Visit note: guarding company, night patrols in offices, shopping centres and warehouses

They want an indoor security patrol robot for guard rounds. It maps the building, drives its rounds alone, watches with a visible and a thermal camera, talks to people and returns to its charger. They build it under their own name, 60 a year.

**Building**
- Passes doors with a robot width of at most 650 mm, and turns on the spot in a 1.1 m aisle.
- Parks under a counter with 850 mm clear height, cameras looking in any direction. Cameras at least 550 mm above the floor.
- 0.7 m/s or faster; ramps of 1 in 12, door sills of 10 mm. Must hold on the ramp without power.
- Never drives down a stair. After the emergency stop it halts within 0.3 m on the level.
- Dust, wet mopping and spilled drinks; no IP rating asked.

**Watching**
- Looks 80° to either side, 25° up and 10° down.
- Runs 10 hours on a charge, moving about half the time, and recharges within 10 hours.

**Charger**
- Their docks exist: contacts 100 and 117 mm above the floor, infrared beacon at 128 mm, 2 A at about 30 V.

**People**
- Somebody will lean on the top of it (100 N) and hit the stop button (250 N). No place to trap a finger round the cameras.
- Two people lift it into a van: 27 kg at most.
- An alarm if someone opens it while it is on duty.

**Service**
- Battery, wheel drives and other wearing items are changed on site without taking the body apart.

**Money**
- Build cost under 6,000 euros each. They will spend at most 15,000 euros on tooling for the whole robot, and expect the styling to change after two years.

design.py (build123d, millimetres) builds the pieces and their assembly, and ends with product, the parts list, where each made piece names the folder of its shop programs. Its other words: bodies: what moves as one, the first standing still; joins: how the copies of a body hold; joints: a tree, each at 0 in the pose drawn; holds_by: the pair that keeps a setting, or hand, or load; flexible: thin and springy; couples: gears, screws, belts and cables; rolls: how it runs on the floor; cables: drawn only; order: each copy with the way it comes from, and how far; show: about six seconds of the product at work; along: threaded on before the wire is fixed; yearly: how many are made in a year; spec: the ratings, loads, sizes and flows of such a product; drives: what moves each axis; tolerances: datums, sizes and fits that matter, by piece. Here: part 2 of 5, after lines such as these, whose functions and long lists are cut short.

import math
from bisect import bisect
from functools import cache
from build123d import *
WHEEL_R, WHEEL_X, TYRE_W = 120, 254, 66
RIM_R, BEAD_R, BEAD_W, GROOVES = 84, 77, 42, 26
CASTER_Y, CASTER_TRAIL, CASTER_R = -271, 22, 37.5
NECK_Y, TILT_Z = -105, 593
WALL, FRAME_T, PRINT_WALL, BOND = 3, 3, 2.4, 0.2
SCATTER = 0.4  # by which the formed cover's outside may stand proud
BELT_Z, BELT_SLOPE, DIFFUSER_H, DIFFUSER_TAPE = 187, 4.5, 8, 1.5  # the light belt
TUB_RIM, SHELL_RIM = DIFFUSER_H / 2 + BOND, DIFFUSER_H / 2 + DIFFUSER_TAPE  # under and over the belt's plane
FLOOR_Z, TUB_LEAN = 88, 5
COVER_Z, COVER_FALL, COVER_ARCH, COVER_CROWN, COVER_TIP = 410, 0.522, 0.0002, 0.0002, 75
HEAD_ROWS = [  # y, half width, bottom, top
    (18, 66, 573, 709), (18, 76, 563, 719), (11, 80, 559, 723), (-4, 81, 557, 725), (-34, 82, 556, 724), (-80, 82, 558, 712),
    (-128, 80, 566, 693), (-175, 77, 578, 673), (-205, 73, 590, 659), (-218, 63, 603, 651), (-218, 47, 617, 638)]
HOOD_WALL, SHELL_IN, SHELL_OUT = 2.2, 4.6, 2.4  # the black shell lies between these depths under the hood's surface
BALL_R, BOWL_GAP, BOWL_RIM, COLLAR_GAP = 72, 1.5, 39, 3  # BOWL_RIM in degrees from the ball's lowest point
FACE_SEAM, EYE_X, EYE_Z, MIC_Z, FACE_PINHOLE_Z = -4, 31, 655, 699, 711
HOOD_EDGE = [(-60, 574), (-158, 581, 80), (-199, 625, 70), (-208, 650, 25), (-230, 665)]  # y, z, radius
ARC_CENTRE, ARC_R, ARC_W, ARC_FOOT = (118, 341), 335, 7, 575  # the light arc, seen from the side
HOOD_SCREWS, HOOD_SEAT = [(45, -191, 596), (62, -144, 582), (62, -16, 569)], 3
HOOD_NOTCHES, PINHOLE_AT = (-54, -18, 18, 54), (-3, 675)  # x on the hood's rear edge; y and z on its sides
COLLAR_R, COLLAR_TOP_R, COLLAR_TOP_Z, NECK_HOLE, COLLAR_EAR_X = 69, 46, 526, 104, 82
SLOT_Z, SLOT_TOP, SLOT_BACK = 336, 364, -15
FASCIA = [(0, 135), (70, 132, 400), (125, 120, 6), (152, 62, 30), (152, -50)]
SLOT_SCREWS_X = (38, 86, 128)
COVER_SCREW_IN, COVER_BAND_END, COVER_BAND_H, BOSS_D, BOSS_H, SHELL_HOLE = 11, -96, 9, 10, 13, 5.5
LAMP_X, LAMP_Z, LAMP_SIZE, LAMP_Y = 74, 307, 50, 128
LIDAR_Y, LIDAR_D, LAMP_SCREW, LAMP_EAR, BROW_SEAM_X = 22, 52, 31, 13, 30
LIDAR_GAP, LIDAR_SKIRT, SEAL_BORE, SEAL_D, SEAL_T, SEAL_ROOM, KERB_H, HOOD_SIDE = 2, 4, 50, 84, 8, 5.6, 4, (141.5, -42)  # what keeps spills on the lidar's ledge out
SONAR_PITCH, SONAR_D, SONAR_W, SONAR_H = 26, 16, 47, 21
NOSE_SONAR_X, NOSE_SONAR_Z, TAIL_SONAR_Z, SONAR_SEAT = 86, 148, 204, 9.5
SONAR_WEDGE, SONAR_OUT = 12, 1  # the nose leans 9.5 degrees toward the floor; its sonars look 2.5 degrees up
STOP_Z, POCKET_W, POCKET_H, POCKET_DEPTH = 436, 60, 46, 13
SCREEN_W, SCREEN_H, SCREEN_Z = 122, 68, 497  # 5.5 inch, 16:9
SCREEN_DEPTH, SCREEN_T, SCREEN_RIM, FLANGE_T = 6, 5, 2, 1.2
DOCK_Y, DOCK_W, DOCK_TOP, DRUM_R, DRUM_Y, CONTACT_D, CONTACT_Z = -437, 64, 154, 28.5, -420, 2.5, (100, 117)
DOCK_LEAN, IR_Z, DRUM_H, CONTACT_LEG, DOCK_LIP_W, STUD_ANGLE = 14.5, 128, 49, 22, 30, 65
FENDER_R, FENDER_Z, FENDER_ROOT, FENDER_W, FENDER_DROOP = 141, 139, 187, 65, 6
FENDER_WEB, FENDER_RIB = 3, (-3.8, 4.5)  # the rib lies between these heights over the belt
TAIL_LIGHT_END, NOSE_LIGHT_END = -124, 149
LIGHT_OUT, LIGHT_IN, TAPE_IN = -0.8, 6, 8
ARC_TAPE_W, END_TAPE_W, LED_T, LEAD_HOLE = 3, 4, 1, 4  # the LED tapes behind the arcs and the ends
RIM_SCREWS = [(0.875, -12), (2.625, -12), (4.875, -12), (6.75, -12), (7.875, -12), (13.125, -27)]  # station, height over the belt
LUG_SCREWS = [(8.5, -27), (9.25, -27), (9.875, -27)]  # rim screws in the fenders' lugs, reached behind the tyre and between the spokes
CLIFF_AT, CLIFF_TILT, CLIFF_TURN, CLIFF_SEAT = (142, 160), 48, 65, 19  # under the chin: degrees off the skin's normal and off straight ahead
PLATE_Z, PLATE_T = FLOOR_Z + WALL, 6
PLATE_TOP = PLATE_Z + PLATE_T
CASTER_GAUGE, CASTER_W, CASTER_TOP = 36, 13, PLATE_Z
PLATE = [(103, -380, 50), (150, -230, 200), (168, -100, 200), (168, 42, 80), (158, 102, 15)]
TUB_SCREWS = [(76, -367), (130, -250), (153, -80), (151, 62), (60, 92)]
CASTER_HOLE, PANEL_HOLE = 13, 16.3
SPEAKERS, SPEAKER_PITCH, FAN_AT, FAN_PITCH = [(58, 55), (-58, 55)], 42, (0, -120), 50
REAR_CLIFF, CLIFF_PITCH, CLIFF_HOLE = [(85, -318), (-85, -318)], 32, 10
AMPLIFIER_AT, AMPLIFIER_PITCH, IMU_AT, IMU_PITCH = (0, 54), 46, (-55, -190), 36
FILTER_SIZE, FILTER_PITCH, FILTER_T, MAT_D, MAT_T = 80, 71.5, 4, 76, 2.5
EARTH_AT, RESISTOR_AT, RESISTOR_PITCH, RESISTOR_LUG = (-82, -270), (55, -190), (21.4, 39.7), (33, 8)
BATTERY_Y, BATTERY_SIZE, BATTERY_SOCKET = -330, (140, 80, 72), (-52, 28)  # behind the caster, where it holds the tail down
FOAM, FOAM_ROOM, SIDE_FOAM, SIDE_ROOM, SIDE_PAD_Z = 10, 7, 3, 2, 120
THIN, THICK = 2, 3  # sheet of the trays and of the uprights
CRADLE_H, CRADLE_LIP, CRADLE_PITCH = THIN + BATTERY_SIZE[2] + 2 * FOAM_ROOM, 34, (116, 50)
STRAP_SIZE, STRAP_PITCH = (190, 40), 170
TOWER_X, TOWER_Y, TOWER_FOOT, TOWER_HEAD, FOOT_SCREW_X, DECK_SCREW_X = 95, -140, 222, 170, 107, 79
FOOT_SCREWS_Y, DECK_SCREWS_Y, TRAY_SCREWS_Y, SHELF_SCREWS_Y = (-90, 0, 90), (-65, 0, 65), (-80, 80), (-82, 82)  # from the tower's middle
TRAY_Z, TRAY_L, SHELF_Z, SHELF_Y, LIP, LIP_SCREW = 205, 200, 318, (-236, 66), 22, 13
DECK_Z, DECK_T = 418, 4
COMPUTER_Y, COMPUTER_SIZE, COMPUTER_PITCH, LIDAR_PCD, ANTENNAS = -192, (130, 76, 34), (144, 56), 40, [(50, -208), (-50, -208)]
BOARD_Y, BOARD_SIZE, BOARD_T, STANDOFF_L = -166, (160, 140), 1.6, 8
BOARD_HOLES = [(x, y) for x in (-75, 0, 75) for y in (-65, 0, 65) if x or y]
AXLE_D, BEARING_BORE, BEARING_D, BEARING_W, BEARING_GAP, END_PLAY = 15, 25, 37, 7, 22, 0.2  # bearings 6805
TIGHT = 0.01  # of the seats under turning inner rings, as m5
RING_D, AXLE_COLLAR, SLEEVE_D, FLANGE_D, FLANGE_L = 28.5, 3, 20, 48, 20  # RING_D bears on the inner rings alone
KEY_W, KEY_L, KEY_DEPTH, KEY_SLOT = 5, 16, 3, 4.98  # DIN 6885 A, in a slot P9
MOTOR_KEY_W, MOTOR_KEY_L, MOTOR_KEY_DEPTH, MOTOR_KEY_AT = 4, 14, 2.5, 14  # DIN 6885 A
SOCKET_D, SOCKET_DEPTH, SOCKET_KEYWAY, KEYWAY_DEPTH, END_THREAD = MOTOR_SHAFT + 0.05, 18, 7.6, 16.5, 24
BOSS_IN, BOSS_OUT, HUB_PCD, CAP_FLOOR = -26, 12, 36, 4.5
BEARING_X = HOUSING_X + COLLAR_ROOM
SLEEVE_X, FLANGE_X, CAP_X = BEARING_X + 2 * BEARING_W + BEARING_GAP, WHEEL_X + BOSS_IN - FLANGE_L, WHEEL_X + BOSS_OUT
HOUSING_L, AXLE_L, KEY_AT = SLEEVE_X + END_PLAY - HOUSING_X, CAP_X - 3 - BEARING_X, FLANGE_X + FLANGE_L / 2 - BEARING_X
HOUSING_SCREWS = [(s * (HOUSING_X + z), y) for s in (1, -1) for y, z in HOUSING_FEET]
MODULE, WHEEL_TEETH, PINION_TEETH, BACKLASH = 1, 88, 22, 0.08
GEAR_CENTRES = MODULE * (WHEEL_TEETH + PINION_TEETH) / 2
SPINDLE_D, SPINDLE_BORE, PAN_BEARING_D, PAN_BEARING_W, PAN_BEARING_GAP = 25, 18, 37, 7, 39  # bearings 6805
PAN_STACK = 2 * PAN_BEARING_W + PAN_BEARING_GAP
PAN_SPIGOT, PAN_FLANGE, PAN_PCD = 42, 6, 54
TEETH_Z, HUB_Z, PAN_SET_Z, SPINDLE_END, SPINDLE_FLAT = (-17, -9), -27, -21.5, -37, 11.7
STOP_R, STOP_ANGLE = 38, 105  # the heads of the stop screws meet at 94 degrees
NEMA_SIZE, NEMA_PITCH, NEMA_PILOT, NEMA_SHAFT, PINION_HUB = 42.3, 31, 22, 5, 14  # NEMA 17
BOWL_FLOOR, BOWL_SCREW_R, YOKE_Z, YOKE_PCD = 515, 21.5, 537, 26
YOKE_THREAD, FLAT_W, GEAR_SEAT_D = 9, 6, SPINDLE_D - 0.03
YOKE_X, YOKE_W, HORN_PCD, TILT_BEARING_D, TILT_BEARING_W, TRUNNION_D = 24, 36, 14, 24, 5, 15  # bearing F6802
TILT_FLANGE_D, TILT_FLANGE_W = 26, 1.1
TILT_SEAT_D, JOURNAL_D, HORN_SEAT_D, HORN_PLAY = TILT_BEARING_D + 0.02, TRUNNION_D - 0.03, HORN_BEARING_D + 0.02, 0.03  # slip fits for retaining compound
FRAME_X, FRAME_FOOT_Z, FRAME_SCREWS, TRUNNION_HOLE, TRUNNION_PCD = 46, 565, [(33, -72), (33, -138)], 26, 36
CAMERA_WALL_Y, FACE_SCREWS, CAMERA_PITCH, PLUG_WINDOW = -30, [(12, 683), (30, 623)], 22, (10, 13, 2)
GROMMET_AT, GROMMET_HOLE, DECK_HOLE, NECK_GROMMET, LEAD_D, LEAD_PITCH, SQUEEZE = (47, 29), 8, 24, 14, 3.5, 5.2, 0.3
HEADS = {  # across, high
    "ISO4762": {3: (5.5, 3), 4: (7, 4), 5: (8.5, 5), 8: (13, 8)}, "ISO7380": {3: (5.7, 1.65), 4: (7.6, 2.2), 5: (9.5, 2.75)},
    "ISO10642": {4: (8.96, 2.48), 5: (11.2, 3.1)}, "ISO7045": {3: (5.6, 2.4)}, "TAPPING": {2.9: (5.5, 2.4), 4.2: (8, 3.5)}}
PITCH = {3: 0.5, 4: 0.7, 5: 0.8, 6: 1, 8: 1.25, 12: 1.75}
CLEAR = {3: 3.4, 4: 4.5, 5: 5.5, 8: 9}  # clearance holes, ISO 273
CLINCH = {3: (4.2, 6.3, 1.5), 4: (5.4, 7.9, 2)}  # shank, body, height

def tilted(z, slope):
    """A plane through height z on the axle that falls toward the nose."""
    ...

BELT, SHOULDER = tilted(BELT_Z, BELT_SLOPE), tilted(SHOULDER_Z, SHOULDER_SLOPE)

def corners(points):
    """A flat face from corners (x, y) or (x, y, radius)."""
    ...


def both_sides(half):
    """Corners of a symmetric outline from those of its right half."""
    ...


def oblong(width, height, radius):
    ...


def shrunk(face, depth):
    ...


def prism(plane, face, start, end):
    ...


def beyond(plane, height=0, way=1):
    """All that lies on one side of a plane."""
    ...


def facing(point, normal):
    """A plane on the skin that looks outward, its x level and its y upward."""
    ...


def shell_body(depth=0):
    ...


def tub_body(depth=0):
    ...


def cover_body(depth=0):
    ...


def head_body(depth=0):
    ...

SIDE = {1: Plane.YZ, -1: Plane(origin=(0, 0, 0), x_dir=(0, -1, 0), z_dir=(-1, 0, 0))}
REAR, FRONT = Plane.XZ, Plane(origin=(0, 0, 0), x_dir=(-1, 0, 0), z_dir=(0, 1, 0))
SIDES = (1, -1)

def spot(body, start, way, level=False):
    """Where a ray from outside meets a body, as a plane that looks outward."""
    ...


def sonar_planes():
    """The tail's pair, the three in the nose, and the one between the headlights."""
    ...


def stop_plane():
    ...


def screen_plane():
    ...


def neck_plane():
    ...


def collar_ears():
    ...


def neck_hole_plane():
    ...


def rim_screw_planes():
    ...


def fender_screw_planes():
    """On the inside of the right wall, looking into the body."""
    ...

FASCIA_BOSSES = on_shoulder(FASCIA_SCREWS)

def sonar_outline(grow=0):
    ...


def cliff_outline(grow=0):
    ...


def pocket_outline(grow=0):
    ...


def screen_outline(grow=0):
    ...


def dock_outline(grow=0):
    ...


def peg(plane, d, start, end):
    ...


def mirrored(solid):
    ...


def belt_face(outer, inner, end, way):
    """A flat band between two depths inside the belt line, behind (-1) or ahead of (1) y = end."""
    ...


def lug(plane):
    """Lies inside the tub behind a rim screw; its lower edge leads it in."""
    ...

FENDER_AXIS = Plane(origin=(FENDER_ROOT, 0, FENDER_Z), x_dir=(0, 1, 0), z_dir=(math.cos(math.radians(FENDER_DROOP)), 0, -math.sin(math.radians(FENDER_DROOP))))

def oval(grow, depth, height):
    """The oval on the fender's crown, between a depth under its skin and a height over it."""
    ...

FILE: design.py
@cache
def make_right_fender():
    r, w = FENDER_R, FENDER_W
    root = [Wire.make_circle(r + flare, Plane(origin=(x, 0, FENDER_Z), x_dir=(lean, 0, -1), z_dir=(1, 0, lean))) for x, lean, flare in ((186, 0.07, 14), (194.5, 0.07, 7), (198, 0.02, 2))]
    arch = [Wire.make_circle(r - depth, Plane(origin=FENDER_AXIS.offset(z).origin, x_dir=-FENDER_AXIS.y_dir, z_dir=FENDER_AXIS.z_dir))
            for depth, z in ((0, 16), (0, w - 2.5), (0.7, w - 0.7), (2.5, w), (10, w), (10, w - 3), (3, w - 3), (3, -24))]
    flows = [[*root, arch[0]], arch[0:2], arch[1:4], *zip(arch[3:], [*arch[4:], root[0]])]
    ends = (TAIL_LIGHT_END + 0.3, NOSE_LIGHT_END - 0.3)
    between_lights = corners([(170, ends[0]), (210, ends[0]), (210, ends[1]), (170, ends[1])])
    under_arch = beyond(BELT, SHELL_RIM) + prism(BELT, between_lights, FENDER_RIB[0], SHELL_RIM)
    with BuildPart() as fender:
        add(Solid(Shell([face for rings in flows for face in Shell.make_loft(rings, ruled=len(rings) == 2).faces()])).fix())
        add(beyond(tilted(BELT_Z + 2, BELT_SLOPE + 1), 0, -1), mode=Mode.SUBTRACT)
        add(shell_body(-BOND - FENDER_WEB) & (peg(FENDER_AXIS, 2 * r - 2, -30, 30) & under_arch))  # the web behind the wheel hangs the lugs on the whole arch
        add([peg(p, 16, -WALL - 13, -1) & peg(FENDER_AXIS, 2 * r - 2, -30, 30) for p in fender_screw_planes()])
        add(shell_body(-BOND), mode=Mode.SUBTRACT)
        add(prism(BELT, (belt_face(2 * LIGHT_OUT, LIGHT_IN, TAIL_LIGHT_END, 1) & between_lights).face(), *FENDER_RIB))  # stiffens the web and closes the belt's gap
        for p in rim_screw_planes()[len(RIM_SCREWS):][:len(LUG_SCREWS)]:  # the robot is lifted by its fenders, and hangs on these lugs
            add([lug(p) & prism(p, oblong(20, 80, 0), -11, -WALL - BOND), prism(BELT, Pos(184, BELT.to_local_coords(p.origin).Y) * oblong(10, 18, 0), *FENDER_RIB)])
            add(peg(p, 2.3, -16, 0), mode=Mode.SUBTRACT)
        add(oval(1.2, 1.2, 3), mode=Mode.SUBTRACT)
        add([peg(p, 3.4, -WALL - 11.5, 0) for p in fender_screw_planes()], mode=Mode.SUBTRACT)
    return fender.part


def make_left_fender():
    with BuildPart() as fender:
        add(mirrored(make_right_fender()))
    return fender.part


def make_fender_oval():
    with BuildPart() as piece:
        add(oval(0, 1.1, 2.6))
        fillet(piece.faces().sort_by(Axis.Z)[-1].edges(), 2)
    return piece.part


# ---------------------------------------------------------------- fascia and lidar slot

BROW = Plane(origin=(0, 134, 270), x_dir=(1, 0, 0), z_dir=SHOULDER.z_dir)  # the upper light strip lies parallel to the deck


def fascia_plan(depth=0):
    return shrunk(corners(both_sides(FASCIA)), depth)


def brow_face(grow=0):
    x = 108 + grow
    return Face(Wire([Edge.make_three_point_arc((x, -9), (0, 4), (-x, -9)), Edge.make_line((-x, -9), (-x, -17)),
                      Edge.make_three_point_arc((-x, -17), (0, -4), (x, -17)), Edge.make_line((x, -17), (x, -9))]))


def lamp_planes():
    return [facing(Vector(s * LAMP_X, LAMP_Y, LAMP_Z), Vector(0, 1, 0)) for s in SIDES]


def slot_screw_planes():
    return [facing(Vector(s * x, SLOT_BACK, SLOT_Z + 6), Vector(0, 1, 0)) for x in SLOT_SCREWS_X for s in SIDES]


def make_fascia():
    screws, (side, back) = slot_screw_planes(), HOOD_SIDE
    kerb = [corners(both_sides([(side - gap, back), (side - gap, SLOT_BACK - PRINT_WALL - gap)])) for gap in (BOND, BOND + PRINT_WALL)]
    with BuildPart() as fascia:
        add(prism(Plane.XY, fascia_plan(), 240, SLOT_Z))
        add(prism(Plane.XY, fascia_plan(PRINT_WALL), 230, SLOT_Z - PRINT_WALL), mode=Mode.SUBTRACT)
        for plane in lamp_planes():
            add(prism(plane, oblong(LAMP_SIZE + 7, LAMP_SIZE + 4, 13), -12, 4.5))
            add(prism(plane, oblong(2 * LAMP_SCREW + 9, 9, 4), -LAMP_EAR, 0) & prism(Plane.XY, fascia_plan(0.5), 240, SLOT_Z))
            add(prism(plane, oblong(LAMP_SIZE + 0.6, LAMP_SIZE + 0.6, 11.3), -30, 10), mode=Mode.SUBTRACT)
            add([peg(plane.shift_origin(plane.origin + Vector(s * LAMP_SCREW, 0, 0)), 2.3, -LAMP_EAR, -5) for s in SIDES], mode=Mode.SUBTRACT)
        add(prism(sonar_planes()[4], sonar_outline(2), -9, -1))
        add(prism(sonar_planes()[4], sonar_outline(), -20, 5), mode=Mode.SUBTRACT)
        add(shell_body(-BOND), mode=Mode.SUBTRACT)
        add([prism(p, Pos(math.copysign(3, p.origin.X), 0) * oblong(BOSS_D + 8, BOSS_D, 4), BOND, BOSS_H) & prism(Plane.XY, fascia_plan(0.5), 240, SLOT_Z) for p in FASCIA_BOSSES])
        add([peg(p, 3.4, -1, BOSS_H - 1.5) for p in FASCIA_BOSSES], mode=Mode.SUBTRACT)
        add([prism(BROW, Pos(0, -back) * brow_face(0.2), -0.1, 6.1) for back in (0, 3)], mode=Mode.SUBTRACT)
        add([prism(p, Pos(0, -1.5) * oblong(9, 12, 1), -12, -PRINT_WALL) for p in screws])
        add(prism(Plane.XY, (kerb[0] - kerb[1]).face(), SLOT_Z - 1, SLOT_Z + KERB_H))  # stops what runs under the hood's wall
        add([peg(p, 2.3, -11, 0) for p in screws], mode=Mode.SUBTRACT)
        with BuildSketch(Plane.XY.offset(SLOT_Z)):  # the skirt bears on the lidar's seal
            with Locations((0, LIDAR_Y)):
                Circle(LIDAR_D / 2 + LIDAR_GAP + LIDAR_SKIRT)
        extrude(amount=SHELF_Z + SEAL_ROOM - SLOT_Z)
        with Locations((0, LIDAR_Y, SLOT_Z)):
            Hole(LIDAR_D / 2 + LIDAR_GAP)
        add(prism(Plane.XY, Pos(0, SLOT_BACK - 44) * oblong(230, 60, 6), 320, 350), mode=Mode.SUBTRACT)  # clears the tower
    return fascia.part


def make_lidar_hood():
    """Ceiling and back wall of the lidar's slot."""
    side, back = HOOD_SIDE
    with BuildPart() as hood:
        with BuildSketch(Plane.XY.offset(SLOT_TOP - 0.05 - PRINT_WALL)):
            add(corners(both_sides([(160, SLOT_BACK + 4), (160, COVER_TIP)])))
        extrude(amount=PRINT_WALL)
        add(cover_body(), mode=Mode.INTERSECT)
        with BuildSketch(Plane.XY.offset(SLOT_Z + 0.1)):
            add(corners(both_sides([(side, SLOT_BACK - PRINT_WALL), (side, back), (side + 2.5, back), (side + 2.5, SLOT_BACK, 3)])))
        extrude(amount=SLOT_TOP - 0.05 - SLOT_Z - 0.1)
        with Locations((0, SLOT_BACK + 2, SLOT_TOP - 0.05 - PRINT_WALL / 2)):
            Box(280, 6, PRINT_WALL)
        add([peg(p, CLEAR[3], -5, 1) for p in slot_screw_planes()], mode=Mode.SUBTRACT)
    return hood.part


def make_brow_diffuser():
    with BuildPart() as strip:
        with BuildSketch():
            add(brow_face())
            with Locations((0, 3.5)), GridLocations(2 * BROW_SEAM_X, 1, 2, 1):
                Rectangle(4, 4, mode=Mode.SUBTRACT)
        extrude(amount=6, dir=(0, 0, 1))
    return strip.part


def make_brow_led_tape():
    with BuildPart() as tape:
        with BuildSketch():
            add(Pos(0, -8.1) * brow_face())
            add(Pos(0, -9.7) * brow_face(1), mode=Mode.SUBTRACT)
            Rectangle(180, 60, mode=Mode.INTERSECT)
        extrude(amount=6, dir=(0, 0, 1))
    return tape.part


def make_headlight():
    with BuildPart() as lamp:
        with BuildSketch():
            RectangleRounded(LAMP_SIZE, LAMP_SIZE, 11)
        extrude(amount=5.5)
        fillet(lamp.faces().sort_by(Axis.Z)[-1].edges(), 2)
        with BuildSketch():
            RectangleRounded(LAMP_SIZE, LAMP_SIZE, 11)
        extrude(amount=-15)
        with BuildSketch(Plane.XY.offset(-LAMP_EAR)):
            SlotOverall(2 * LAMP_SCREW + 9, 9)
            with GridLocations(2 * LAMP_SCREW, 1, 2, 1):
                Circle(1.7, mode=Mode.SUBTRACT)
        extrude(amount=-2)
        with BuildSketch(Plane.XY.offset(-15)):
            with GridLocations(7, 1, 5, 1):
                Rectangle(2, 34)
        extrude(amount=-7)
        with BuildSketch(Plane.XY.offset(-4)):
            RectangleRounded(38, 38, 7)
        extrude(amount=12, mode=Mode.SUBTRACT)
        with BuildSketch(Plane.XY.offset(4.3)):  # step in the bezel
            RectangleRounded(43, 43, 8.5)
        extrude(amount=2, mode=Mode.SUBTRACT)
    return lamp.part


def make_headlight_reflector():
    with BuildPart() as reflector:
        with BuildSketch(Plane.XY.offset(-4)):
            RectangleRounded(38, 38, 7)
        extrude(amount=8)
        with Locations((0, 0, 1.5)), GridLocations(18, 18, 2, 2):
            Cone(3.5, 8, 5, mode=Mode.SUBTRACT)
        with Locations((0, 0, -1)), GridLocations(18, 18, 2, 2):
            Cylinder(2.4, 4)
    return reflector.part


# ---------------------------------------------------------------- sonars, stop button, screen, dock

def make_sonar_holder():
    """Its flange sets its depth and its aim."""
    with BuildPart() as holder:
        with BuildSketch(Plane.XY.offset(BOND)):
            add(sonar_outline(-BOND))
        extrude(amount=-SONAR_SEAT - BOND)
        with BuildSketch(Plane.XY.offset(BOND)):
            add(sonar_outline(1.2))
        extrude(amount=FLANGE_T)
        chamfer([edge for face in holder.faces().sort_by(Axis.Z)[::len(holder.faces()) - 1] for edge in face.edges()], 0.4)
        with GridLocations(SONAR_PITCH, 1, 2, 1):
            Cylinder(SONAR_D / 2 + BOND, 30, mode=Mode.SUBTRACT)
    return holder.part


def make_nose_sonar_holder():
    """z is the sonar's aim. The flange lies aslant, on the nose's skin."""
    flange = Plane(Pos(0, 0, -SONAR_OUT) * Rot(SONAR_WEDGE, 0, 0)).offset(BOND)
    with BuildPart() as holder:
        with BuildSketch(Plane.XY.offset(-SONAR_SEAT)):
            add(sonar_outline(-BOND))
        extrude(amount=2 * SONAR_SEAT)
        chamfer(holder.faces().sort_by(Axis.Z)[0].edges(), 0.4)
        split(bisect_by=flange, keep=Keep.BOTTOM)
        with BuildSketch(flange):
            add(sonar_outline(1.4))
        extrude(amount=FLANGE_T)
        chamfer(holder.faces().filter_by(flange).sort_by(Axis(flange.origin, flange.z_dir))[-1].edges(), 0.4)
        with GridLocations(SONAR_PITCH, 1, 2, 1):
            Cylinder(SONAR_D / 2 + BOND, 30, mode=Mode.SUBTRACT)
    return holder.part


CLIFF_BEAM = Plane(Rot(0, CLIFF_TILT, 0))
CLIFF_MOUNT = CLIFF_BEAM.offset(-CLIFF_SEAT).location * Rot(180, 0, 0)


def make_cliff_holder():
    """Aims a cliff sensor at the floor ahead of its wheel. z looks out of the tub, whose skin lies at z = 0."""
    inside = -WALL - 0.8  # the glue fills up to the chin's curve
    with BuildPart() as holder:
        add(prism(CLIFF_BEAM, oblong(18, CLIFF_PITCH + 10, 4), -CLIFF_SEAT, 10) - beyond(Plane.XY, inside))
        with BuildSketch(Plane.XY.offset(inside)):
            with Locations((-4, 0)):
                RectangleRounded(38, CLIFF_PITCH + 10, 8)
        extrude(amount=-2)
        with BuildSketch(Plane.XY.offset(inside)):
            add(cliff_outline(-BOND))
        extrude(amount=-inside)
        add(peg(CLIFF_BEAM, CLIFF_HOLE, -CLIFF_SEAT, 10), mode=Mode.SUBTRACT)
        add([Pos(0, s * CLIFF_PITCH / 2) * peg(CLIFF_BEAM, 2.3, -CLIFF_SEAT, 8.5 - CLIFF_SEAT) for s in SIDES], mode=Mode.SUBTRACT)
    return holder.part


def make_sonar():
    with BuildPart() as sonar:
        with BuildSketch(Plane.XY.offset(-SONAR_SEAT)):
            RectangleRounded(45, 18, 2)
        extrude(amount=-1.6)
        with BuildSketch(Plane.XY.offset(-SONAR_SEAT)):
            with GridLocations(SONAR_PITCH, 1, 2, 1):
                Circle(SONAR_D / 2)
        extrude(amount=11)
        with Locations((0, 0, 0)), GridLocations(SONAR_PITCH, 1, 2, 1):
            Cylinder(6.3, 4, mode=Mode.SUBTRACT)
        with Locations((0, 0, -1)), GridLocations(SONAR_PITCH, 1, 2, 1):
            Cone(1.5, 3.8, 2)
        with Locations((0, -3, -14)):
            Box(12, 6, 6)  # keyed socket
    return sonar.part


def make_stop_pocket():
    plane = stop_plane()
    with BuildPart() as pocket:
        add(prism(plane, pocket_outline(1.5), -4, 3) - shell_body(-BOND))  # the rim bears a blow on the button
        add(prism(plane, pocket_outline(-BOND), -POCKET_DEPTH - PRINT_WALL, 3))
        add(shell_body(-1.6), mode=Mode.INTERSECT)
        add(Solid.make_loft([(plane.offset(z) * pocket_outline(g)).outer_wire() for z, g in ((-POCKET_DEPTH, -5.5), (3, -2))]), mode=Mode.SUBTRACT)
        add(peg(plane, PANEL_HOLE, -30, 0), mode=Mode.SUBTRACT)  # 16 mm panel hole, IEC 60947-5-1
    return pocket.part


def make_stop_switch():
    with BuildPart() as switch:
        with BuildSketch(Plane.XZ):
            add(corners([(0, -34), (7, -34), (7, -16), (8, -16), (8, 0), (11, 0), (11, 5, 1), (5.1, 5), (5.1, -8), (0, -8)]))
        revolve(axis=Axis.Z)
    return switch.part


def make_stop_mushroom():
    with BuildPart() as mushroom:
        with BuildSketch(Plane.XZ):
            add(corners([(0, -4), (5, -4), (5, 9), (14, 9), (15.5, 12, 1), (15.5, 20, 3), (4, 22), (0, 22)]))
        revolve(axis=Axis.Z)
    return mushroom.part


def make_screen_frame():
    """A touch presses the screen onto the frame's ledge, and the frame's flange onto the cover."""
    plane, ledge = screen_plane(), -SCREEN_DEPTH - SCREEN_T - BOND
    with BuildPart() as frame:
        add(prism(plane, screen_outline(SCREEN_RIM + 2), -20, 3) - cover_body(-SCATTER))
        add(prism(plane, screen_outline(SCREEN_RIM - BOND), ledge - PRINT_WALL, 3))
        add(cover_body(-SCATTER - FLANGE_T), mode=Mode.INTERSECT)
        add([prism(plane, screen_outline(-0.5), ledge, 4), prism(plane, oblong(SCREEN_W - 6, SCREEN_H - 8, 3), -30, 0)], mode=Mode.SUBTRACT)
    return frame.part


def make_screen():
    with BuildPart() as screen:
        with BuildSketch():
            RectangleRounded(SCREEN_W + 8, SCREEN_H + 2.5, 4)
        extrude(amount=-SCREEN_T)
        with Locations((0, -6, -SCREEN_T - 4)):
            Box(80, 44, 8)  # driver board with its HDMI and USB sockets
    return screen.part


def make_dock_housing():
    """The arched boss in the tail with its recess for the charging drum."""
    half = DOCK_W / 2
    # a piece of its own, as it would lock the tub on its forming tool
    plans = [Pos(0, 0, FLOOR_Z + rise) * corners(both_sides([(0, y - 1, 150), (half + 11, y + 4.5, 7), (half + 24, -400)])) for rise, y in ((0, DOCK_Y), (100, DOCK_Y - DOCK_LEAN))]
    boss = Solid.make_loft([plan.outer_wire() for plan in plans], ruled=True)
    with BuildPart() as housing:
        add(boss)
        add(prism(REAR, corners(both_sides([(60, 80), (60, DOCK_TOP + 6), (0, DOCK_TOP + 28, 110)])), 411.5, 470), mode=Mode.INTERSECT)
        add(tub_body(-BOND), mode=Mode.SUBTRACT)
        add(prism(REAR, dock_outline(-BOND), 406, 470) & boss)
        add(prism(REAR, Pos(0, 110) * oblong(DOCK_W, 2 * (DOCK_TOP - 110), 1.5), -DRUM_Y, 460), mode=Mode.SUBTRACT)
        add(prism(REAR, Pos(0, 146) * oblong(DOCK_W, 16, 1.5), 409, 460), mode=Mode.SUBTRACT)
        add(prism(REAR, Pos(0, DOCK_TOP) * oblong(DOCK_LIP_W, 4, 1), 430, 460) & boss)  # lip over the recess
        add(prism(REAR, Pos(0, 120) * oblong(40, 26, 4), 400, 460), mode=Mode.SUBTRACT)
        add([peg(facing(Vector(s * (DRUM_R + 0.5), 0, z), Vector(0, -1, 0)), CONTACT_D + 0.3, 400, 460) for s in SIDES for z in CONTACT_Z], mode=Mode.SUBTRACT)
    return housing.part


def make_dock_drum():
    turn = math.radians(STUD_ANGLE)
    studs = [facing(Vector(0, DRUM_Y, z), Vector(s * math.sin(turn), -math.cos(turn), 0)) for s in SIDES for z in CONTACT_Z]
    with BuildPart() as drum:
        with BuildSketch(Plane.XY.offset(FLOOR_Z)):
            with Locations((0, DRUM_Y - 0.1)):
                Circle(DRUM_R)
                Rectangle(80, 40, align=(Align.CENTER, Align.MIN), mode=Mode.SUBTRACT)
        extrude(amount=DRUM_H)
        fillet(drum.edges().filter_by(GeomType.CIRCLE), 1.5)
        for stud in studs:  # slotted studs guide the contacts' ends
            add(peg(stud, 7, DRUM_R - 2, DRUM_R + 2) - prism(stud, oblong(9, CONTACT_D + 0.4, 0), DRUM_R - 2, DRUM_R + 2))
        with Locations((0, DRUM_Y, FLOOR_Z + DRUM_H / 2)):
            Cylinder(DRUM_R - 4.5, DRUM_H - 2 * PRINT_WALL, mode=Mode.SUBTRACT)
        with Locations(*[(0, DRUM_Y - 0.1, z) for z in CONTACT_Z]):
            Torus(DRUM_R + 0.5, CONTACT_D / 2 + 0.1, mode=Mode.SUBTRACT)
        add(prism(REAR, Pos(0, IR_Z) * oblong(24.3, 12.3, 3), 430, 460), mode=Mode.SUBTRACT)
    return drum.part


def make_dock_receiver():
    with BuildPart() as receiver:
        add(prism(REAR, Pos(0, IR_Z) * oblong(24, 12, 3), 430, 460))
        with Locations((0, DRUM_Y, IR_Z)):
            Cylinder(DRUM_R - 0.8, 20, mode=Mode.INTERSECT)
    return receiver.part


def make_charging_contact():
    r = DRUM_R + 0.5
    with BuildPart() as contact:
        with BuildLine():
            Line((r, CONTACT_LEG), (r, 0))
            ThreePointArc((r, 0), (0, -r), (-r, 0))
            Line((-r, 0), (-r, CONTACT_LEG))
        with BuildSketch(Plane(origin=(r, CONTACT_LEG, 0), z_dir=(0, -1, 0))):
            Circle(CONTACT_D / 2)
        sweep()
    return contact.part


# ---------------------------------------------------------------- neck and head covers

BALL = Vector(0, NECK_Y, TILT_Z)
BOWL_R = BALL_R + BOWL_GAP + PRINT_WALL


def make_collar():
    slope, top = neck_plane(), Plane(origin=(0, NECK_Y, COLLAR_TOP_Z))
    def cone(wall, past):
        return Solid.make_loft([Wire.make_circle(COLLAR_R - 5 - wall, slope.offset(3 - past)), Wire.make_circle(COLLAR_TOP_R - wall, top.offset(past))])
    with BuildPart() as collar:
        add(peg(slope, 2 * COLLAR_R, -4, 5))
        fillet(collar.edges().filter_by(GeomType.CIRCLE).sort_by(Axis.Z)[-1], 2)
        add(cone(0, 0))
        add(cover_body(-0.6), mode=Mode.SUBTRACT)
        add([prism(p, Pos(7 * s, 0) * oblong(24, 10, 4.9), SCATTER, SCATTER + PRINT_WALL) - peg(p, CLEAR[3], -1, 4) for s, p in zip(SIDES, collar_ears())])
        add(cone(3, 0.5), mode=Mode.SUBTRACT)
        add(peg(top, 2 * COLLAR_TOP_R - 2, -3, 0) - peg(top, 2 * COLLAR_TOP_R - 19, -3, 0))  # lip that closes on the bowl
        add(peg(neck_hole_plane(), NECK_HOLE - 0.2, -6, 1))  # spigot
        add(peg(neck_hole_plane(), NECK_HOLE - 6, -7, 6), mode=Mode.SUBTRACT)
        add(Solid.make_sphere(BOWL_R + COLLAR_GAP, Plane(origin=BALL)), mode=Mode.SUBTRACT)
    return collar.part


def make_bowl():
    with BuildPart() as bowl:
        with Locations((0, 0, TILT_Z)):
            Sphere(BOWL_R)
        with Locations((0, 0, BOWL_FLOOR)):
            Cylinder(28, 8, align=(Align.CENTER, Align.CENTER, Align.MIN))
        with Locations((0, 0, TILT_Z)):
            Sphere(BALL_R + BOWL_GAP, mode=Mode.SUBTRACT)
        with Locations((0, 0, BOWL_FLOOR + PRINT_WALL)):
            Cylinder(25.5, 12, align=(Align.CENTER, Align.CENTER, Align.MIN), mode=Mode.SUBTRACT)
        with Locations((0, 0, TILT_Z)):  # a square rim, which leaves no edge to cut
            Cone(90 * math.tan(math.radians(BOWL_RIM)), 0, 90, align=(Align.CENTER, Align.CENTER, Align.MAX), mode=Mode.INTERSECT)
        with Locations((0, 0, BOWL_FLOOR)):
            Cylinder(17.2, 20, mode=Mode.SUBTRACT)
            with PolarLocations(BOWL_SCREW_R, 3, 90):
                Cylinder(1.7, 20, mode=Mode.SUBTRACT)
    return bowl.part


def across(points, half=100):
    """An outline in y and z, drawn right through the head."""
    return prism(SIDE[1], corners(points), -half, half)


def arc_disc(radius):
    return peg(SIDE[1].shift_origin((0, *ARC_CENTRE)), 2 * radius, -100, 100)


def hood_zone(lap=0):
    """Where the hood lies, seen from the side, less the lap by which the black shell reaches under it."""
    edge = [(y + lap * (z > 615), z + lap * (z < 645), *r) for y, z, *r in HOOD_EDGE]
    return across([(30, ARC_FOOT + lap), *edge, (-230 + lap, 745), (30, 745)]) - arc_disc(ARC_R + lap)


def hood_screw_planes():
    return [Plane(origin=point) for point in both_sides(HOOD_SCREWS)]


def make_hood():
    with BuildPart() as hood:
        add(head_body() - head_body(HOOD_WALL))
        add(hood_zone(), mode=Mode.INTERSECT)
        add(beyond(FRONT, 3), mode=Mode.SUBTRACT)
        add([prism(REAR, Pos(x, 655) * oblong(3, 40, 0), 195, 230) - Pos(0, 2.5) * hood_zone() for x in HOOD_NOTCHES], mode=Mode.SUBTRACT)
        add(peg(SIDE[1].shift_origin((0, *PINHOLE_AT)), 2, -100, 100), mode=Mode.SUBTRACT)
        add([peg(p, 9, HOOD_SEAT, 160) & head_body(1) for p in hood_screw_planes()])  # posts
        add([peg(p, 2.3, 0, HOOD_SEAT + 9) for p in hood_screw_planes()], mode=Mode.SUBTRACT)
    return hood.part


def make_head_shell():
    """The black underside of the head with its ball and its rear cap."""
    ball, hollow = (Solid.make_sphere(r, Plane(origin=BALL, z_dir=(1, 0, 0), x_dir=(0, 0, 1))) for r in (BALL_R, BALL_R - 2.2))
    with BuildPart() as shell:
        add(head_body(SHELL_OUT))
        add(ball - beyond(Plane.XY, TILT_Z + 10))
        add(head_body(SHELL_IN), mode=Mode.SUBTRACT)
        add(hollow, mode=Mode.SUBTRACT)
        add(hood_zone(9) + (hood_zone() & across([(-70, 565), (-70, 619), (-230, 619), (-230, 565)])), mode=Mode.SUBTRACT)  # no lap where the hood narrows again
        add(beyond(FRONT, FACE_SEAM - 0.1), mode=Mode.SUBTRACT)
        add(Solid.make_loft([(Plane(origin=BALL, x_dir=(1, 0, 0), z_dir=(0, -0.13, -1)).offset(z) * oblong(38, w, 17)).outer_wire() for z, w in ((45, 88), (76, 118))]), mode=Mode.SUBTRACT)
        for x, y in both_sides(FRAME_SCREWS):  # seats of the camera frame
            post = Plane(origin=(x, y, FRAME_FOOT_Z))
            add(peg(post, 8, -40, 0) & Solid.make_sphere(BALL_R - 1, Plane(origin=BALL)))
            add(peg(post, 2.3, -9.5, 0), mode=Mode.SUBTRACT)
        for seat in hood_screw_planes():
            add(peg(seat, 10.5, -25, HOOD_SEAT) & head_body(SHELL_OUT + 1))
            add([peg(seat, 6.5, -30, 0), peg(seat, CLEAR[3], -1, HOOD_SEAT + 1)], mode=Mode.SUBTRACT)
        add([peg(led_plane(s), LEAD_HOLE, -5, 2) for s in SIDES], mode=Mode.SUBTRACT)  # for the leads of the arcs
    return shell.part


@cache
def led_plane(side):
    y, z = (c + (ARC_R - ARC_W / 2) * v for c, v in zip(ARC_CENTRE, (-math.sin(math.radians(32)), math.cos(math.radians(32)))))
    return spot(head_body(SHELL_OUT), (side * 200, y, z), (-side, 0, 0))


def make_face():
    front = HEAD_ROWS[0][0] - SHELL_OUT
    with BuildPart() as face:
        add((head_body(SHELL_OUT) - head_body(SHELL_IN)) & beyond(FRONT, FACE_SEAM))
        for x, z in both_sides(FACE_SCREWS):  # posts for the camera frame
            post = facing(Vector(x, CAMERA_WALL_Y, z), Vector(0, 1, 0))
            add(peg(post, 8, 0, front - 1 - CAMERA_WALL_Y))
            add(peg(post, 2.3, 0, 10), mode=Mode.SUBTRACT)
        for s in SIDES:
            eye = facing(Vector(s * EYE_X, front, EYE_Z), Vector(0, 1, 0))
            add(Solid.make_cone(20.5, 26, 8, eye.offset(-9)))
            add(Solid.make_cone(17.5, 24.5, 10, eye.offset(-9.5)), mode=Mode.SUBTRACT)
        mic = facing(Vector(0, front, MIC_Z), Vector(0, 1, 0))
        add(peg(mic, 13, -7, -1))
        add([peg(mic, 9.9, -8, -2), peg(mic, 3, -3, 1)], mode=Mode.SUBTRACT)
        add(Solid.make_cone(1, 5.5, 1.2, mic.offset(-0.9)), mode=Mode.SUBTRACT)  # dimple
        add(peg(mic.shift_origin((0, front, FACE_PINHOLE_Z)), 1.5, -3, 1), mode=Mode.SUBTRACT)
    return face.part


def cheek(outer, inner, proud):
    """The part of the head's right side between two radii of the light arc."""
    zone = (arc_disc(outer) - arc_disc(inner) if inner else arc_disc(outer)) & prism(SIDE[1], corners([(3, ARC_FOOT), (3, 700), (-130, 700), (-130, ARC_FOOT)]), 50, 100)
    return (zone & head_body(-proud)) - head_body(HOOD_WALL)


def behind_arc(grow, depth):
    """The room of the LED tape on the head's right side."""
    middle, half = ARC_R - ARC_W / 2, ARC_TAPE_W / 2 + grow
    ends = corners([(FACE_SEAM - 1 + grow, ARC_FOOT + 3 - grow), (FACE_SEAM - 1 + grow, 700), (-130, 700), (-130, ARC_FOOT + 3 - grow)])
    return (arc_disc(middle + half) - arc_disc(middle - half)) & prism(SIDE[1], ends, 50, 100) & head_body(depth)


@cache
def make_right_arc_led_tape():
    return behind_arc(0, SHELL_OUT - 0.1 - LED_T) - head_body(SHELL_OUT - 0.1)


def make_left_arc_led_tape():
    return mirrored(make_right_arc_led_tape())


@cache
def make_right_light_arc():
    with BuildPart() as arc:
        add(cheek(ARC_R - 0.3, ARC_R - ARC_W, 0.6))
        add(behind_arc(0.4, 1), mode=Mode.SUBTRACT)
    return arc.part


def make_left_light_arc():
    with BuildPart() as arc:
        add(mirrored(make_right_light_arc()))
    return arc.part


@cache
def make_right_ribbed_panel():
    field = prism(SIDE[1], corners([(-4, ARC_FOOT + 8), (-4, 700), (-130, 700), (-130, ARC_FOOT + 8)]), 50, 100) - head_body(1)
    with BuildPart() as panel:
        add(cheek(ARC_R - ARC_W - 0.3, 0, 0))
        add([(arc_disc(r + 1.2) - arc_disc(r - 1.2)) & field for r in range(ARC_R - 18, ARC_R - 60, -10)], mode=Mode.SUBTRACT)
    return panel.part


def make_left_ribbed_panel():
    with BuildPart() as panel:
        add(mirrored(make_right_ribbed_panel()))
    return panel.part

# ---------------------------------------------------------------- wheels and caster (z is the axle, outboard)

def spun(half):
    """A ring about z from the upper half of its section: corners (radius, z) from the inside out."""
    return Solid.revolve(Plane.XZ * corners([*((r, -z, *q) for r, z, *q in half), *half[::-1]]), 360, Axis.Z)


def make_tyre():
    side, shoulder_r, depth = TYRE_W / 2, WHEEL_R - 10, 2.6
    carcass = spun([(60, side + 10), (shoulder_r - 5 - depth, side + 10), (WHEEL_R - depth, 13, 36)])
    grooves = []
    for s in SIDES:
        long = [(24, 3, 0), (2, 7, 24), (-12, 37, 0), (-9.8, 37, 0), (3.6, 8.8, 24), (24, 4.6, 0)]
        short = [(12, 18, 0), (3, 37, 0), (5, 37, 0), (14, 18, 0)]
        for shape in (long, short):
            groove = prism(SIDE[1], corners([(y, s * z, r) for y, z, r in shape]), 90, 125) - carcass
            grooves += [Rot(0, 0, 360 / GROOVES * (k + (s > 0) / 2)) * groove for k in range(GROOVES)]
    with BuildPart() as tyre:
        add(spun([(BEAD_R, BEAD_W / 2), (RIM_R + 0.1, BEAD_W / 2), (RIM_R + 0.1, 25), (94, side, 20), (shoulder_r, side, 5), (WHEEL_R, 13, 38)]))
        add(grooves, mode=Mode.SUBTRACT)
    return tyre.part


def make_rim():
    half = [(RIM_R, BEAD_W / 2), (RIM_R, 24.5, 1), (BEAD_R - 1, 24.5, 1), (BEAD_R - 3, 14), (68, 11, 2)]
    with BuildPart() as rim:
        add(spun([*half[::-1], (BEAD_R, BEAD_W / 2)]))
        with BuildSketch(Plane.XY.offset(-8)):
            with PolarLocations(0, 4):
                add(corners([(14, -17), (50, -6, 60), (70, -9, 8), (74, -22), (77, -4), (52, 1, 60), (16, -7)]))
        spokes = extrude(amount=32.5, mode=Mode.PRIVATE)
        add(spokes - Solid.make_cone(26, 74, 12.6, Plane.XY.offset(BOSS_OUT)))
        with BuildSketch(Plane.XY.offset(-8)):  # the flange on which the rim's two halves are bolted
            Circle(70)
            Circle(58, mode=Mode.SUBTRACT)
            with PolarLocations(55, 4, 14):
                Circle(8)
        extrude(amount=7)
        with PolarLocations(54, 4, 14):
            Cylinder(4.5, 9)
        with Locations((0, 0, BOSS_IN)):
            Cylinder(25, BOSS_OUT - BOSS_IN, align=(Align.CENTER, Align.CENTER, Align.MIN))
            Cylinder(7.5, 100, mode=Mode.SUBTRACT)
            with PolarLocations(HUB_PCD / 2, 4, 45):
                Cylinder(2.5, 28, mode=Mode.SUBTRACT)
        with Locations((0, 0, 24.5)), PolarLocations(80, 4, 2):
            Box(14, 6, 5, mode=Mode.SUBTRACT)
    return rim.part


def make_caster_stem():
    with BuildPart() as stem:
        with BuildSketch(Plane.XY.offset(CASTER_TOP)):
            RegularPolygon(11, 6, major_radius=False)
        extrude(amount=-5)
        with Locations((0, 0, 50)):
            Cylinder(6, CASTER_TOP + 24 - 50, align=(Align.CENTER, Align.CENTER, Align.MIN))
    return stem.part


def make_caster_body():
    with BuildPart() as body:
        with BuildSketch(Plane.YZ):
            with Locations((-CASTER_TRAIL, CASTER_R)):
                Circle(CASTER_R - 2)
            with Locations((-CASTER_TRAIL, 0)):
                Rectangle(100, 40, mode=Mode.SUBTRACT)
        extrude(amount=(CASTER_GAUGE - CASTER_W) / 2 - 0.8, both=True)
        with Locations((0, 0, 46)):
            Cylinder(10.5, 32, align=(Align.CENTER, Align.CENTER, Align.MIN))
        with Locations((0, 0, 77)):
            Cylinder(14, CASTER_TOP - 5.1 - 77, align=(Align.CENTER, Align.CENTER, Align.MIN))
        with Locations((0, -CASTER_TRAIL, CASTER_R)):
            Cylinder(4, CASTER_GAUGE + 6, rotation=(0, 90, 0))
        with Locations((0, 0, 49.9)):
            Cylinder(6.05, 50, align=(Align.CENTER, Align.CENTER, Align.MIN), mode=Mode.SUBTRACT)
    return body.part


def make_caster_disc():
    with BuildPart() as disc:
        with BuildSketch(Plane.XZ):
            add(corners([(4.05, -CASTER_W / 2), (CASTER_R - 6, -CASTER_W / 2), (CASTER_R - 6, CASTER_W / 2), (13, CASTER_W / 2 + 2), (12, CASTER_W / 2 + 1.5), (0, CASTER_W / 2 + 1.5), (0, 3.1), (4.05, 3.1)]))
        revolve(axis=Axis.Z)
    return disc.part


def make_caster_tread():
    with BuildPart() as tread:
        with BuildSketch(Plane.XZ):
            add(corners([(CASTER_R - 6, -CASTER_W / 2), (CASTER_R, -CASTER_W / 2, 3), (CASTER_R, CASTER_W / 2, 3), (CASTER_R - 6, CASTER_W / 2)]))
        revolve(axis=Axis.Z)
    return tread.part


# ---------------------------------------------------------------- frame: plate, tower and trays

UP, DOWN, AHEAD, BACK = Vector(0, 0, 1), Vector(0, 0, -1), Vector(0, 1, 0), Vector(0, -1, 0)


def grid(centre, x_pitch, y_pitch):
    """The corners of a rectangle of holes; a pair if one pitch is 0."""
    return [(centre[0] + x, centre[1] + y) for x in sorted({-x_pitch / 2, x_pitch / 2}) for y in sorted({-y_pitch / 2, y_pitch / 2})]


def polar(radius, count, start=0, centre=(0, 0)):
    angles = (math.radians(start + 360 * k / count) for k in range(count))
    return [(centre[0] + radius * math.cos(a), centre[1] + radius * math.sin(a)) for a in angles]


def folded(path, t):
    """The section of a sheet that is bent square at each corner of its middle line, to an inside radius of one thickness."""
    spots = [Vector(p) for p in path]
    ways = [(b - a).normalized() for a, b in zip(spots, spots[1:])]
    left, right = [], []
    for p, a, b in zip(spots, [ways[0], *ways], [*ways, ways[-1]]):
        turn = round(a.cross(b).Z)
        for s, face in ((1, left), (-1, right)):
            q = p + UP.cross(a + b if turn else a) * s * t / 2
            face.append((q.X, q.Y, t * (1.5 - s * turn / 2) if turn else 0))
    return corners([*left, *right[::-1]])


CRADLE_SCREWS, STRAP_SCREWS = grid((0, BATTERY_Y), *CRADLE_PITCH), grid((0, BATTERY_Y), STRAP_PITCH, 0)
FOOT_SCREWS = [(s * FOOT_SCREW_X, TOWER_Y + y) for s in SIDES for y in FOOT_SCREWS_Y]
MODULE_SCREWS = [*(p for c in SPEAKERS for p in grid(c, SPEAKER_PITCH, SPEAKER_PITCH)), *(p for c in REAR_CLIFF for p in grid(c, 0, CLIFF_PITCH)),
                 *grid(AMPLIFIER_AT, 0, AMPLIFIER_PITCH), *grid(IMU_AT, 0, IMU_PITCH), *grid(RESISTOR_AT, *RESISTOR_PITCH)[::3]]
FAN_SCREWS, FILTER_SCREWS = grid(FAN_AT, FAN_PITCH, FAN_PITCH), grid(FAN_AT, FILTER_PITCH, FILTER_PITCH)
PLATE_TAPS = {5: [*both_sides(TUB_SCREWS), *FOOT_SCREWS, *CRADLE_SCREWS], 4: [*FAN_SCREWS, EARTH_AT], 3: [*MODULE_SCREWS, *FILTER_SCREWS]}


def plate_blank():
    """The base plate as the laser leaves it."""
    with BuildSketch() as blank:
        add(corners(both_sides(PLATE)))
        for centre, lengths in ((SPEAKERS[0], (24, 38, 24)), (SPEAKERS[1], (24, 38, 24)), (FAN_AT, (34, 52, 52, 34))):
            for k, length in enumerate(lengths):
                with Locations((centre[0] + 12 * (k - (len(lengths) - 1) / 2), centre[1])):
                    SlotOverall(length, 6, rotation=90, mode=Mode.SUBTRACT)
        for d, places in ((CLIFF_HOLE, REAR_CLIFF), (CASTER_HOLE, [(0, CASTER_Y)])):
            with Locations(*places):
                Circle(d / 2, mode=Mode.SUBTRACT)
    return blank.sketch.face()


def make_base_plate():
    blank = plate_blank()
    with BuildPart() as plate:
        extrude(blank, amount=PLATE_T, dir=UP)
        for d, places in PLATE_TAPS.items():
            with Locations(*places):
                Hole(d / 2)
        with Locations(*[Pos(x, y) * Rot(180, 0, 0) for x, y in HOUSING_SCREWS]):
            CounterSinkHole(CLEAR[5] / 2, HEADS["ISO10642"][5][0] / 2, counter_sink_angle=90)
    return plate.part


def strap_blank():
    with BuildSketch() as blank:
        RectangleRounded(*STRAP_SIZE, 6)
        with GridLocations(STRAP_PITCH, 1, 2, 1):
            Circle(CLEAR[4] / 2, mode=Mode.SUBTRACT)
    return blank.sketch.face()


def make_battery_strap():
    blank = strap_blank()
    with BuildPart() as strap:
        extrude(blank, amount=THICK, dir=UP)
    return strap.part


def make_upright():
    """One side of the tower; the origin lies on the base plate under the tower's middle."""
    x, height, t = TOWER_X - THICK / 2, DECK_Z - DECK_T - PLATE_TOP, THICK
    with BuildPart() as upright:
        with BuildSketch(Plane.XZ):
            add(folded([(FOOT_SCREW_X + 10, t / 2), (x, t / 2), (x, height - t / 2), (DECK_SCREW_X - 10, height - t / 2)], t))
        extrude(amount=TOWER_FOOT / 2, both=True)
        with BuildSketch(Plane.YZ):
            add(corners(both_sides([(TOWER_FOOT / 2, 0), (TOWER_FOOT / 2, 20), (TOWER_HEAD / 2, height - 20), (TOWER_HEAD / 2, height)])))
            for z, size in ((52, (130, 46)), (156, (120, 58)), (258, (110, 56))):
                with Locations((0, z)):
                    RectangleRounded(*size, 12, mode=Mode.SUBTRACT)
            for z, rows in ((TRAY_Z, TRAY_SCREWS_Y), (SHELF_Z, SHELF_SCREWS_Y)):
                with Locations(*[(y, z - LIP_SCREW - PLATE_TOP) for y in rows]):
                    Circle(CLEAR[4] / 2, mode=Mode.SUBTRACT)
        extrude(amount=2 * TOWER_X, mode=Mode.INTERSECT)
        with Locations(*[(FOOT_SCREW_X, y) for y in FOOT_SCREWS_Y]):
            Hole(CLEAR[5] / 2, 2 * t)
        with Locations(*[(DECK_SCREW_X, y, height) for y in DECK_SCREWS_Y]):
            Hole(CLINCH[4][0] / 2, 2 * t)
    return upright.part


def channel(y_from, y_to, screws_y, holes):
    """A shelf between the uprights, its top at z = 0, with clinch nuts in its lips."""
    x = TOWER_X - THICK - THIN / 2
    with BuildPart() as shelf:
        with BuildSketch(Plane.XZ.offset(-y_to)):
            add(folded([(-x, -LIP), (-x, -THIN / 2), (x, -THIN / 2), (x, -LIP)], THIN))
        extrude(amount=y_to - y_from, dir=BACK)
        with BuildSketch(Plane.YZ):
            with Locations(*[(TOWER_Y + y, -LIP_SCREW) for y in screws_y]):
                Circle(CLINCH[4][0] / 2)
        extrude(amount=TOWER_X, both=True, mode=Mode.SUBTRACT)
        for d, places in holes:
            with Locations(*places):
                Hole(d / 2)
    return shelf.part


BOARD_SCREWS = [(x, BOARD_Y + y) for x, y in BOARD_HOLES]
COMPUTER_SCREWS, LIDAR_SCREWS = grid((0, COMPUTER_Y), *COMPUTER_PITCH), polar(LIDAR_PCD / 2, 3, 90, (0, LIDAR_Y))


def make_electronics_tray():
    return channel(TOWER_Y - TRAY_L / 2, TOWER_Y + TRAY_L / 2, TRAY_SCREWS_Y, [(CLINCH[3][0], BOARD_SCREWS), (40, grid((0, BOARD_Y), 76, 0))])


def make_lidar_shelf():
    """Carries the lidar and the computer."""
    return channel(*SHELF_Y, SHELF_SCREWS_Y, [(CLEAR[3], LIDAR_SCREWS), (CLINCH[3][0], COMPUTER_SCREWS), (16, [(0, LIDAR_Y)]), (NECK_GROMMET, [(0, NECK_Y)]),
                                              (44, grid((0, NECK_Y), 104, 0)), (44, grid((0, -42), 84, 0))])


def make_battery_cradle():
    t, top = THIN, CRADLE_H - THIN / 2
    x, y = (size / 2 + SIDE_ROOM + t / 2 for size in BATTERY_SIZE[:2])
    with BuildPart() as cradle:
        with BuildSketch(Plane.XZ):
            add(folded(both_sides([(STRAP_SIZE[0] / 2, top), (x, top), (x, t / 2)]), t))
        extrude(amount=STRAP_SIZE[1] / 2, both=True)
        with BuildSketch(Plane.YZ):
            add(folded(both_sides([(y, CRADLE_LIP), (y, t / 2)]), t))
        extrude(amount=CRADLE_PITCH[0] / 2 + 8, both=True)
        with GridLocations(*CRADLE_PITCH, 2, 2):
            Hole(CLEAR[5] / 2, 2 * t)
        with Locations((0, 0, CRADLE_H)), GridLocations(STRAP_PITCH, 1, 2, 1):
            Hole(CLINCH[4][0] / 2, 2 * t)
    return cradle.part


DECK_SCREWS = [(s * DECK_SCREW_X, TOWER_Y + y) for s in SIDES for y in DECK_SCREWS_Y]
PAN_MOTOR_Y = NECK_Y - GEAR_CENTRES
PAN_SCREWS, PAN_MOTOR_SCREWS = polar(PAN_PCD / 2, 4, 45, (0, NECK_Y)), grid((0, PAN_MOTOR_Y), NEMA_PITCH, NEMA_PITCH)
STOP_SCREWS = both_sides([(STOP_R * math.sin(math.radians(STOP_ANGLE)), NECK_Y + STOP_R * math.cos(math.radians(STOP_ANGLE)))])
DECK_LEADS = (52, PAN_MOTOR_Y - 8)
DECK_TAPS = {4: [*PAN_SCREWS, *STOP_SCREWS], 6: ANTENNAS}


def deck_blank():
    with BuildSketch() as blank:
        with Locations((0, TOWER_Y)):
            RectangleRounded(2 * TOWER_X, TOWER_HEAD, 6)
        # the motor's play in its hole sets the gears' backlash
        for d, places in ((PAN_SPIGOT + 0.2, [(0, NECK_Y)]), (NEMA_PILOT + 0.5, [(0, PAN_MOTOR_Y)]), (CLEAR[4], DECK_SCREWS), (DECK_HOLE, [DECK_LEADS])):
            with Locations(*places):
                Circle(d / 2, mode=Mode.SUBTRACT)
    return blank.sketch.face()


def make_neck_deck():
    blank = deck_blank()
    with BuildPart() as deck:
        extrude(blank, amount=DECK_T, dir=UP)
        for d, places in (*DECK_TAPS.items(), (CLEAR[3], PAN_MOTOR_SCREWS)):
            with Locations(*places):
                Hole(d / 2)
    return deck.part


def make_controller_board():
    with BuildPart() as board:
        with BuildSketch():
            RectangleRounded(*BOARD_SIZE, 3)
            with Locations(*BOARD_HOLES):
                Circle(1.6, mode=Mode.SUBTRACT)
        extrude(amount=BOARD_T)
    return board.part


# ---------------------------------------------------------------- turned pieces; z is their axis

def broken(profile):
    """The corners of a turned section (radius, z), with a chamfer wherever its size stands third."""
    spots, points = [Vector(p[:2]) for p in profile], []
    for k, (p, given) in enumerate(zip(spots, profile)):
        points += [p + (q - p).normalized() * given[2] for q in (spots[k - 1], spots[(k + 1) % len(spots)])] if len(given) > 2 else [p]
    return [(p.X, p.Y) for p in points]


def turned(profile):
    return Solid.revolve(Plane.XZ * corners(broken(profile)), 360, Axis.Z)


def point_of(d):
    """The length of a 118 degree drill's point."""
    return d / 2 / math.tan(math.radians(59))


def tapped(plane, d, depth):
    """A blind thread under a plane's origin, with the tap drill's hole below it."""
    core = d - PITCH[d]
    deep = depth + 3 * PITCH[d]
    return plane * turned([(0, -deep - point_of(core)), (core / 2, -deep), (core / 2, -depth), (d / 2, -depth), (d / 2, 0), (0, 0)])


def bush(outside, bore, length):
    return [(bore / 2, 0, 0.3), (outside / 2, 0, 0.3), (outside / 2, length, 0.3), (bore / 2, length, 0.3)]


JOURNAL_L = SLEEVE_X - BEARING_X - 0.5  # short of the outer bearing's face, so that the wheel's screw clamps the rings
AXLE = [(SOCKET_D / 2, -AXLE_COLLAR, 0.5), (RING_D / 2, -AXLE_COLLAR, 0.5), (RING_D / 2, 0), ((BEARING_BORE + TIGHT) / 2, 0), ((BEARING_BORE + TIGHT) / 2, JOURNAL_L, 0.8),
        (AXLE_D / 2 - 0.015, JOURNAL_L), (AXLE_D / 2 - 0.015, AXLE_L, 0.8), (0, AXLE_L), (0, SOCKET_DEPTH - AXLE_COLLAR + point_of(SOCKET_D)), (SOCKET_D / 2, SOCKET_DEPTH - AXLE_COLLAR)]
BEARING_SPACER = bush(RING_D, BEARING_BORE + 0.4, BEARING_GAP)
AXLE_SLEEVE = [(AXLE_D / 2 + 0.1, 0, 0.3), (RING_D / 2, 0, 0.3), (RING_D / 2, AXLE_COLLAR, 0.3), (SLEEVE_D / 2, AXLE_COLLAR), (SLEEVE_D / 2, FLANGE_X - SLEEVE_X, 0.3),
               (AXLE_D / 2 + 0.1, FLANGE_X - SLEEVE_X, 0.3)]
DRIVE_FLANGE = [(AXLE_D / 2, 0, 0.5), (FLANGE_D / 2, 0, 1), (FLANGE_D / 2, FLANGE_L, 1), (AXLE_D / 2, FLANGE_L, 0.5)]
HUB_CAP = [(4.5, -2), (AXLE_D / 2 - 0.05, -2, 0.5), (AXLE_D / 2 - 0.05, 0), (25, 0, 0.5), (25, 12, 1.5), (20, 12), (20, 14, 0.5), (16, 14, 0.5), (16, 12.5),
           (7.5, 12.5, 0.5), (7.5, CAP_FLOOR), (4.5, CAP_FLOOR)]
PAN_HOUSING = [(16.5, -DECK_T, 0.3), (PAN_SPIGOT / 2 - 0.05, -DECK_T, 0.5), (PAN_SPIGOT / 2 - 0.05, 0), (32, 0, 0.3), (32, PAN_FLANGE, 0.5), (22, PAN_FLANGE),
               (22, PAN_STACK + 5, 0.5), (PAN_BEARING_D / 2, PAN_STACK + 5, 0.5), (PAN_BEARING_D / 2, 0), (16.5, 0)]
PAN_SPACER = bush(RING_D, SPINDLE_D + 0.4, PAN_BEARING_GAP)
SPINDLE_SEAT, SPINDLE_TOP = BOWL_FLOOR - DECK_Z, YOKE_Z - DECK_Z
SPINDLE = [(SPINDLE_BORE / 2, SPINDLE_END, 1), (SPINDLE_D / 2, SPINDLE_END, 1), (SPINDLE_D / 2, HUB_Z + 2), (GEAR_SEAT_D / 2, HUB_Z + 3), (GEAR_SEAT_D / 2, -1),
           ((SPINDLE_D + TIGHT) / 2, 0), ((SPINDLE_D + TIGHT) / 2, PAN_STACK), (14.25, PAN_STACK), (14.25, SPINDLE_SEAT - 6), (26, SPINDLE_SEAT - 6, 0.5), (26, SPINDLE_SEAT, 0.5),
           (17, SPINDLE_SEAT), (17, SPINDLE_TOP, 0.5), (SPINDLE_BORE / 2, SPINDLE_TOP, 0.5)]
WHEEL_TIP, PINION_TIP = (MODULE * (teeth / 2 + 1) for teeth in (WHEEL_TEETH, PINION_TEETH))
PAN_GEAR = [(SPINDLE_D / 2, HUB_Z, 0.5), (20, HUB_Z, 0.5), (20, TEETH_Z[0]), (WHEEL_TIP, TEETH_Z[0]), (WHEEL_TIP, TEETH_Z[1]), (14.25, TEETH_Z[1]), (14.25, 0), (SPINDLE_D / 2, 0, 0.3)]
PINION_Z = (TEETH_Z[0] - 1, TEETH_Z[1] + 1)
PINION = [(NEMA_SHAFT / 2, HUB_Z + 1), (PINION_HUB / 2, HUB_Z + 1, 0.5), (PINION_HUB / 2, PINION_Z[0]), (PINION_TIP, PINION_Z[0]), (PINION_TIP, PINION_Z[1]), (NEMA_SHAFT / 2, PINION_Z[1], 0.3)]
TILT_BEARING_X = YOKE_X + TILT_FLANGE_W
JOURNAL_AT = FRAME_X - TILT_BEARING_X
TRUNNION = [(5, -3, 0.5), (22, -3, 0.5), (22, 0), (TRUNNION_HOLE / 2 - 0.05, 0), (TRUNNION_HOLE / 2 - 0.05, THIN + 1, 0.5), (8.75, THIN + 1), (8.75, JOURNAL_AT),
            (JOURNAL_D / 2, JOURNAL_AT), (JOURNAL_D / 2, JOURNAL_AT + TILT_BEARING_W + 0.5, 0.5), (5, JOURNAL_AT + TILT_BEARING_W + 0.5, 0.5)]


def radial(radius, z):
    """A plane that looks out along x."""
    return Plane(origin=(radius, 0, z), x_dir=(0, 0, 1), z_dir=(1, 0, 0))


def socket_keyway():
    """Milled from the axle's end, so its floor is round."""
    return Pos(SOCKET_KEYWAY / 2, 0) * SlotCenterToCenter(SOCKET_KEYWAY, MOTOR_KEY_W, mode=Mode.PRIVATE).face()


def make_axle():
    keyway = socket_keyway()
    with BuildPart() as axle:
        add(turned(AXLE))
        add(tapped(Plane.XY.offset(AXLE_L), 8, END_THREAD), mode=Mode.SUBTRACT)
        add(prism(Plane.XY, keyway, -AXLE_COLLAR, KEYWAY_DEPTH - AXLE_COLLAR), mode=Mode.SUBTRACT)
        with BuildSketch(radial(AXLE_D / 2 - KEY_DEPTH, KEY_AT)):
            SlotOverall(KEY_L, KEY_SLOT)
        extrude(amount=KEY_W, mode=Mode.SUBTRACT)
    return axle.part


def make_bearing_spacer():
    with BuildPart() as spacer:
        add(turned(BEARING_SPACER))
    return spacer.part


def make_axle_sleeve():
    with BuildPart() as sleeve:
        add(turned(AXLE_SLEEVE))
    return sleeve.part


KEYWAY_R, FLANGE_SCREWS = AXLE_D / 2 + 2.3, polar(HUB_PCD / 2, 4, 45)


def make_drive_flange():
    with BuildPart() as flange:
        add(turned(DRIVE_FLANGE))
        with Locations(*FLANGE_SCREWS):
            Hole(CLEAR[5] / 2)
        Box(KEYWAY_R, KEY_W, FLANGE_L, align=(Align.MIN, Align.CENTER, Align.MIN), mode=Mode.SUBTRACT)
    return flange.part


def make_hub_cap():
    with BuildPart() as cap:
        add(turned(HUB_CAP))
    return cap.part
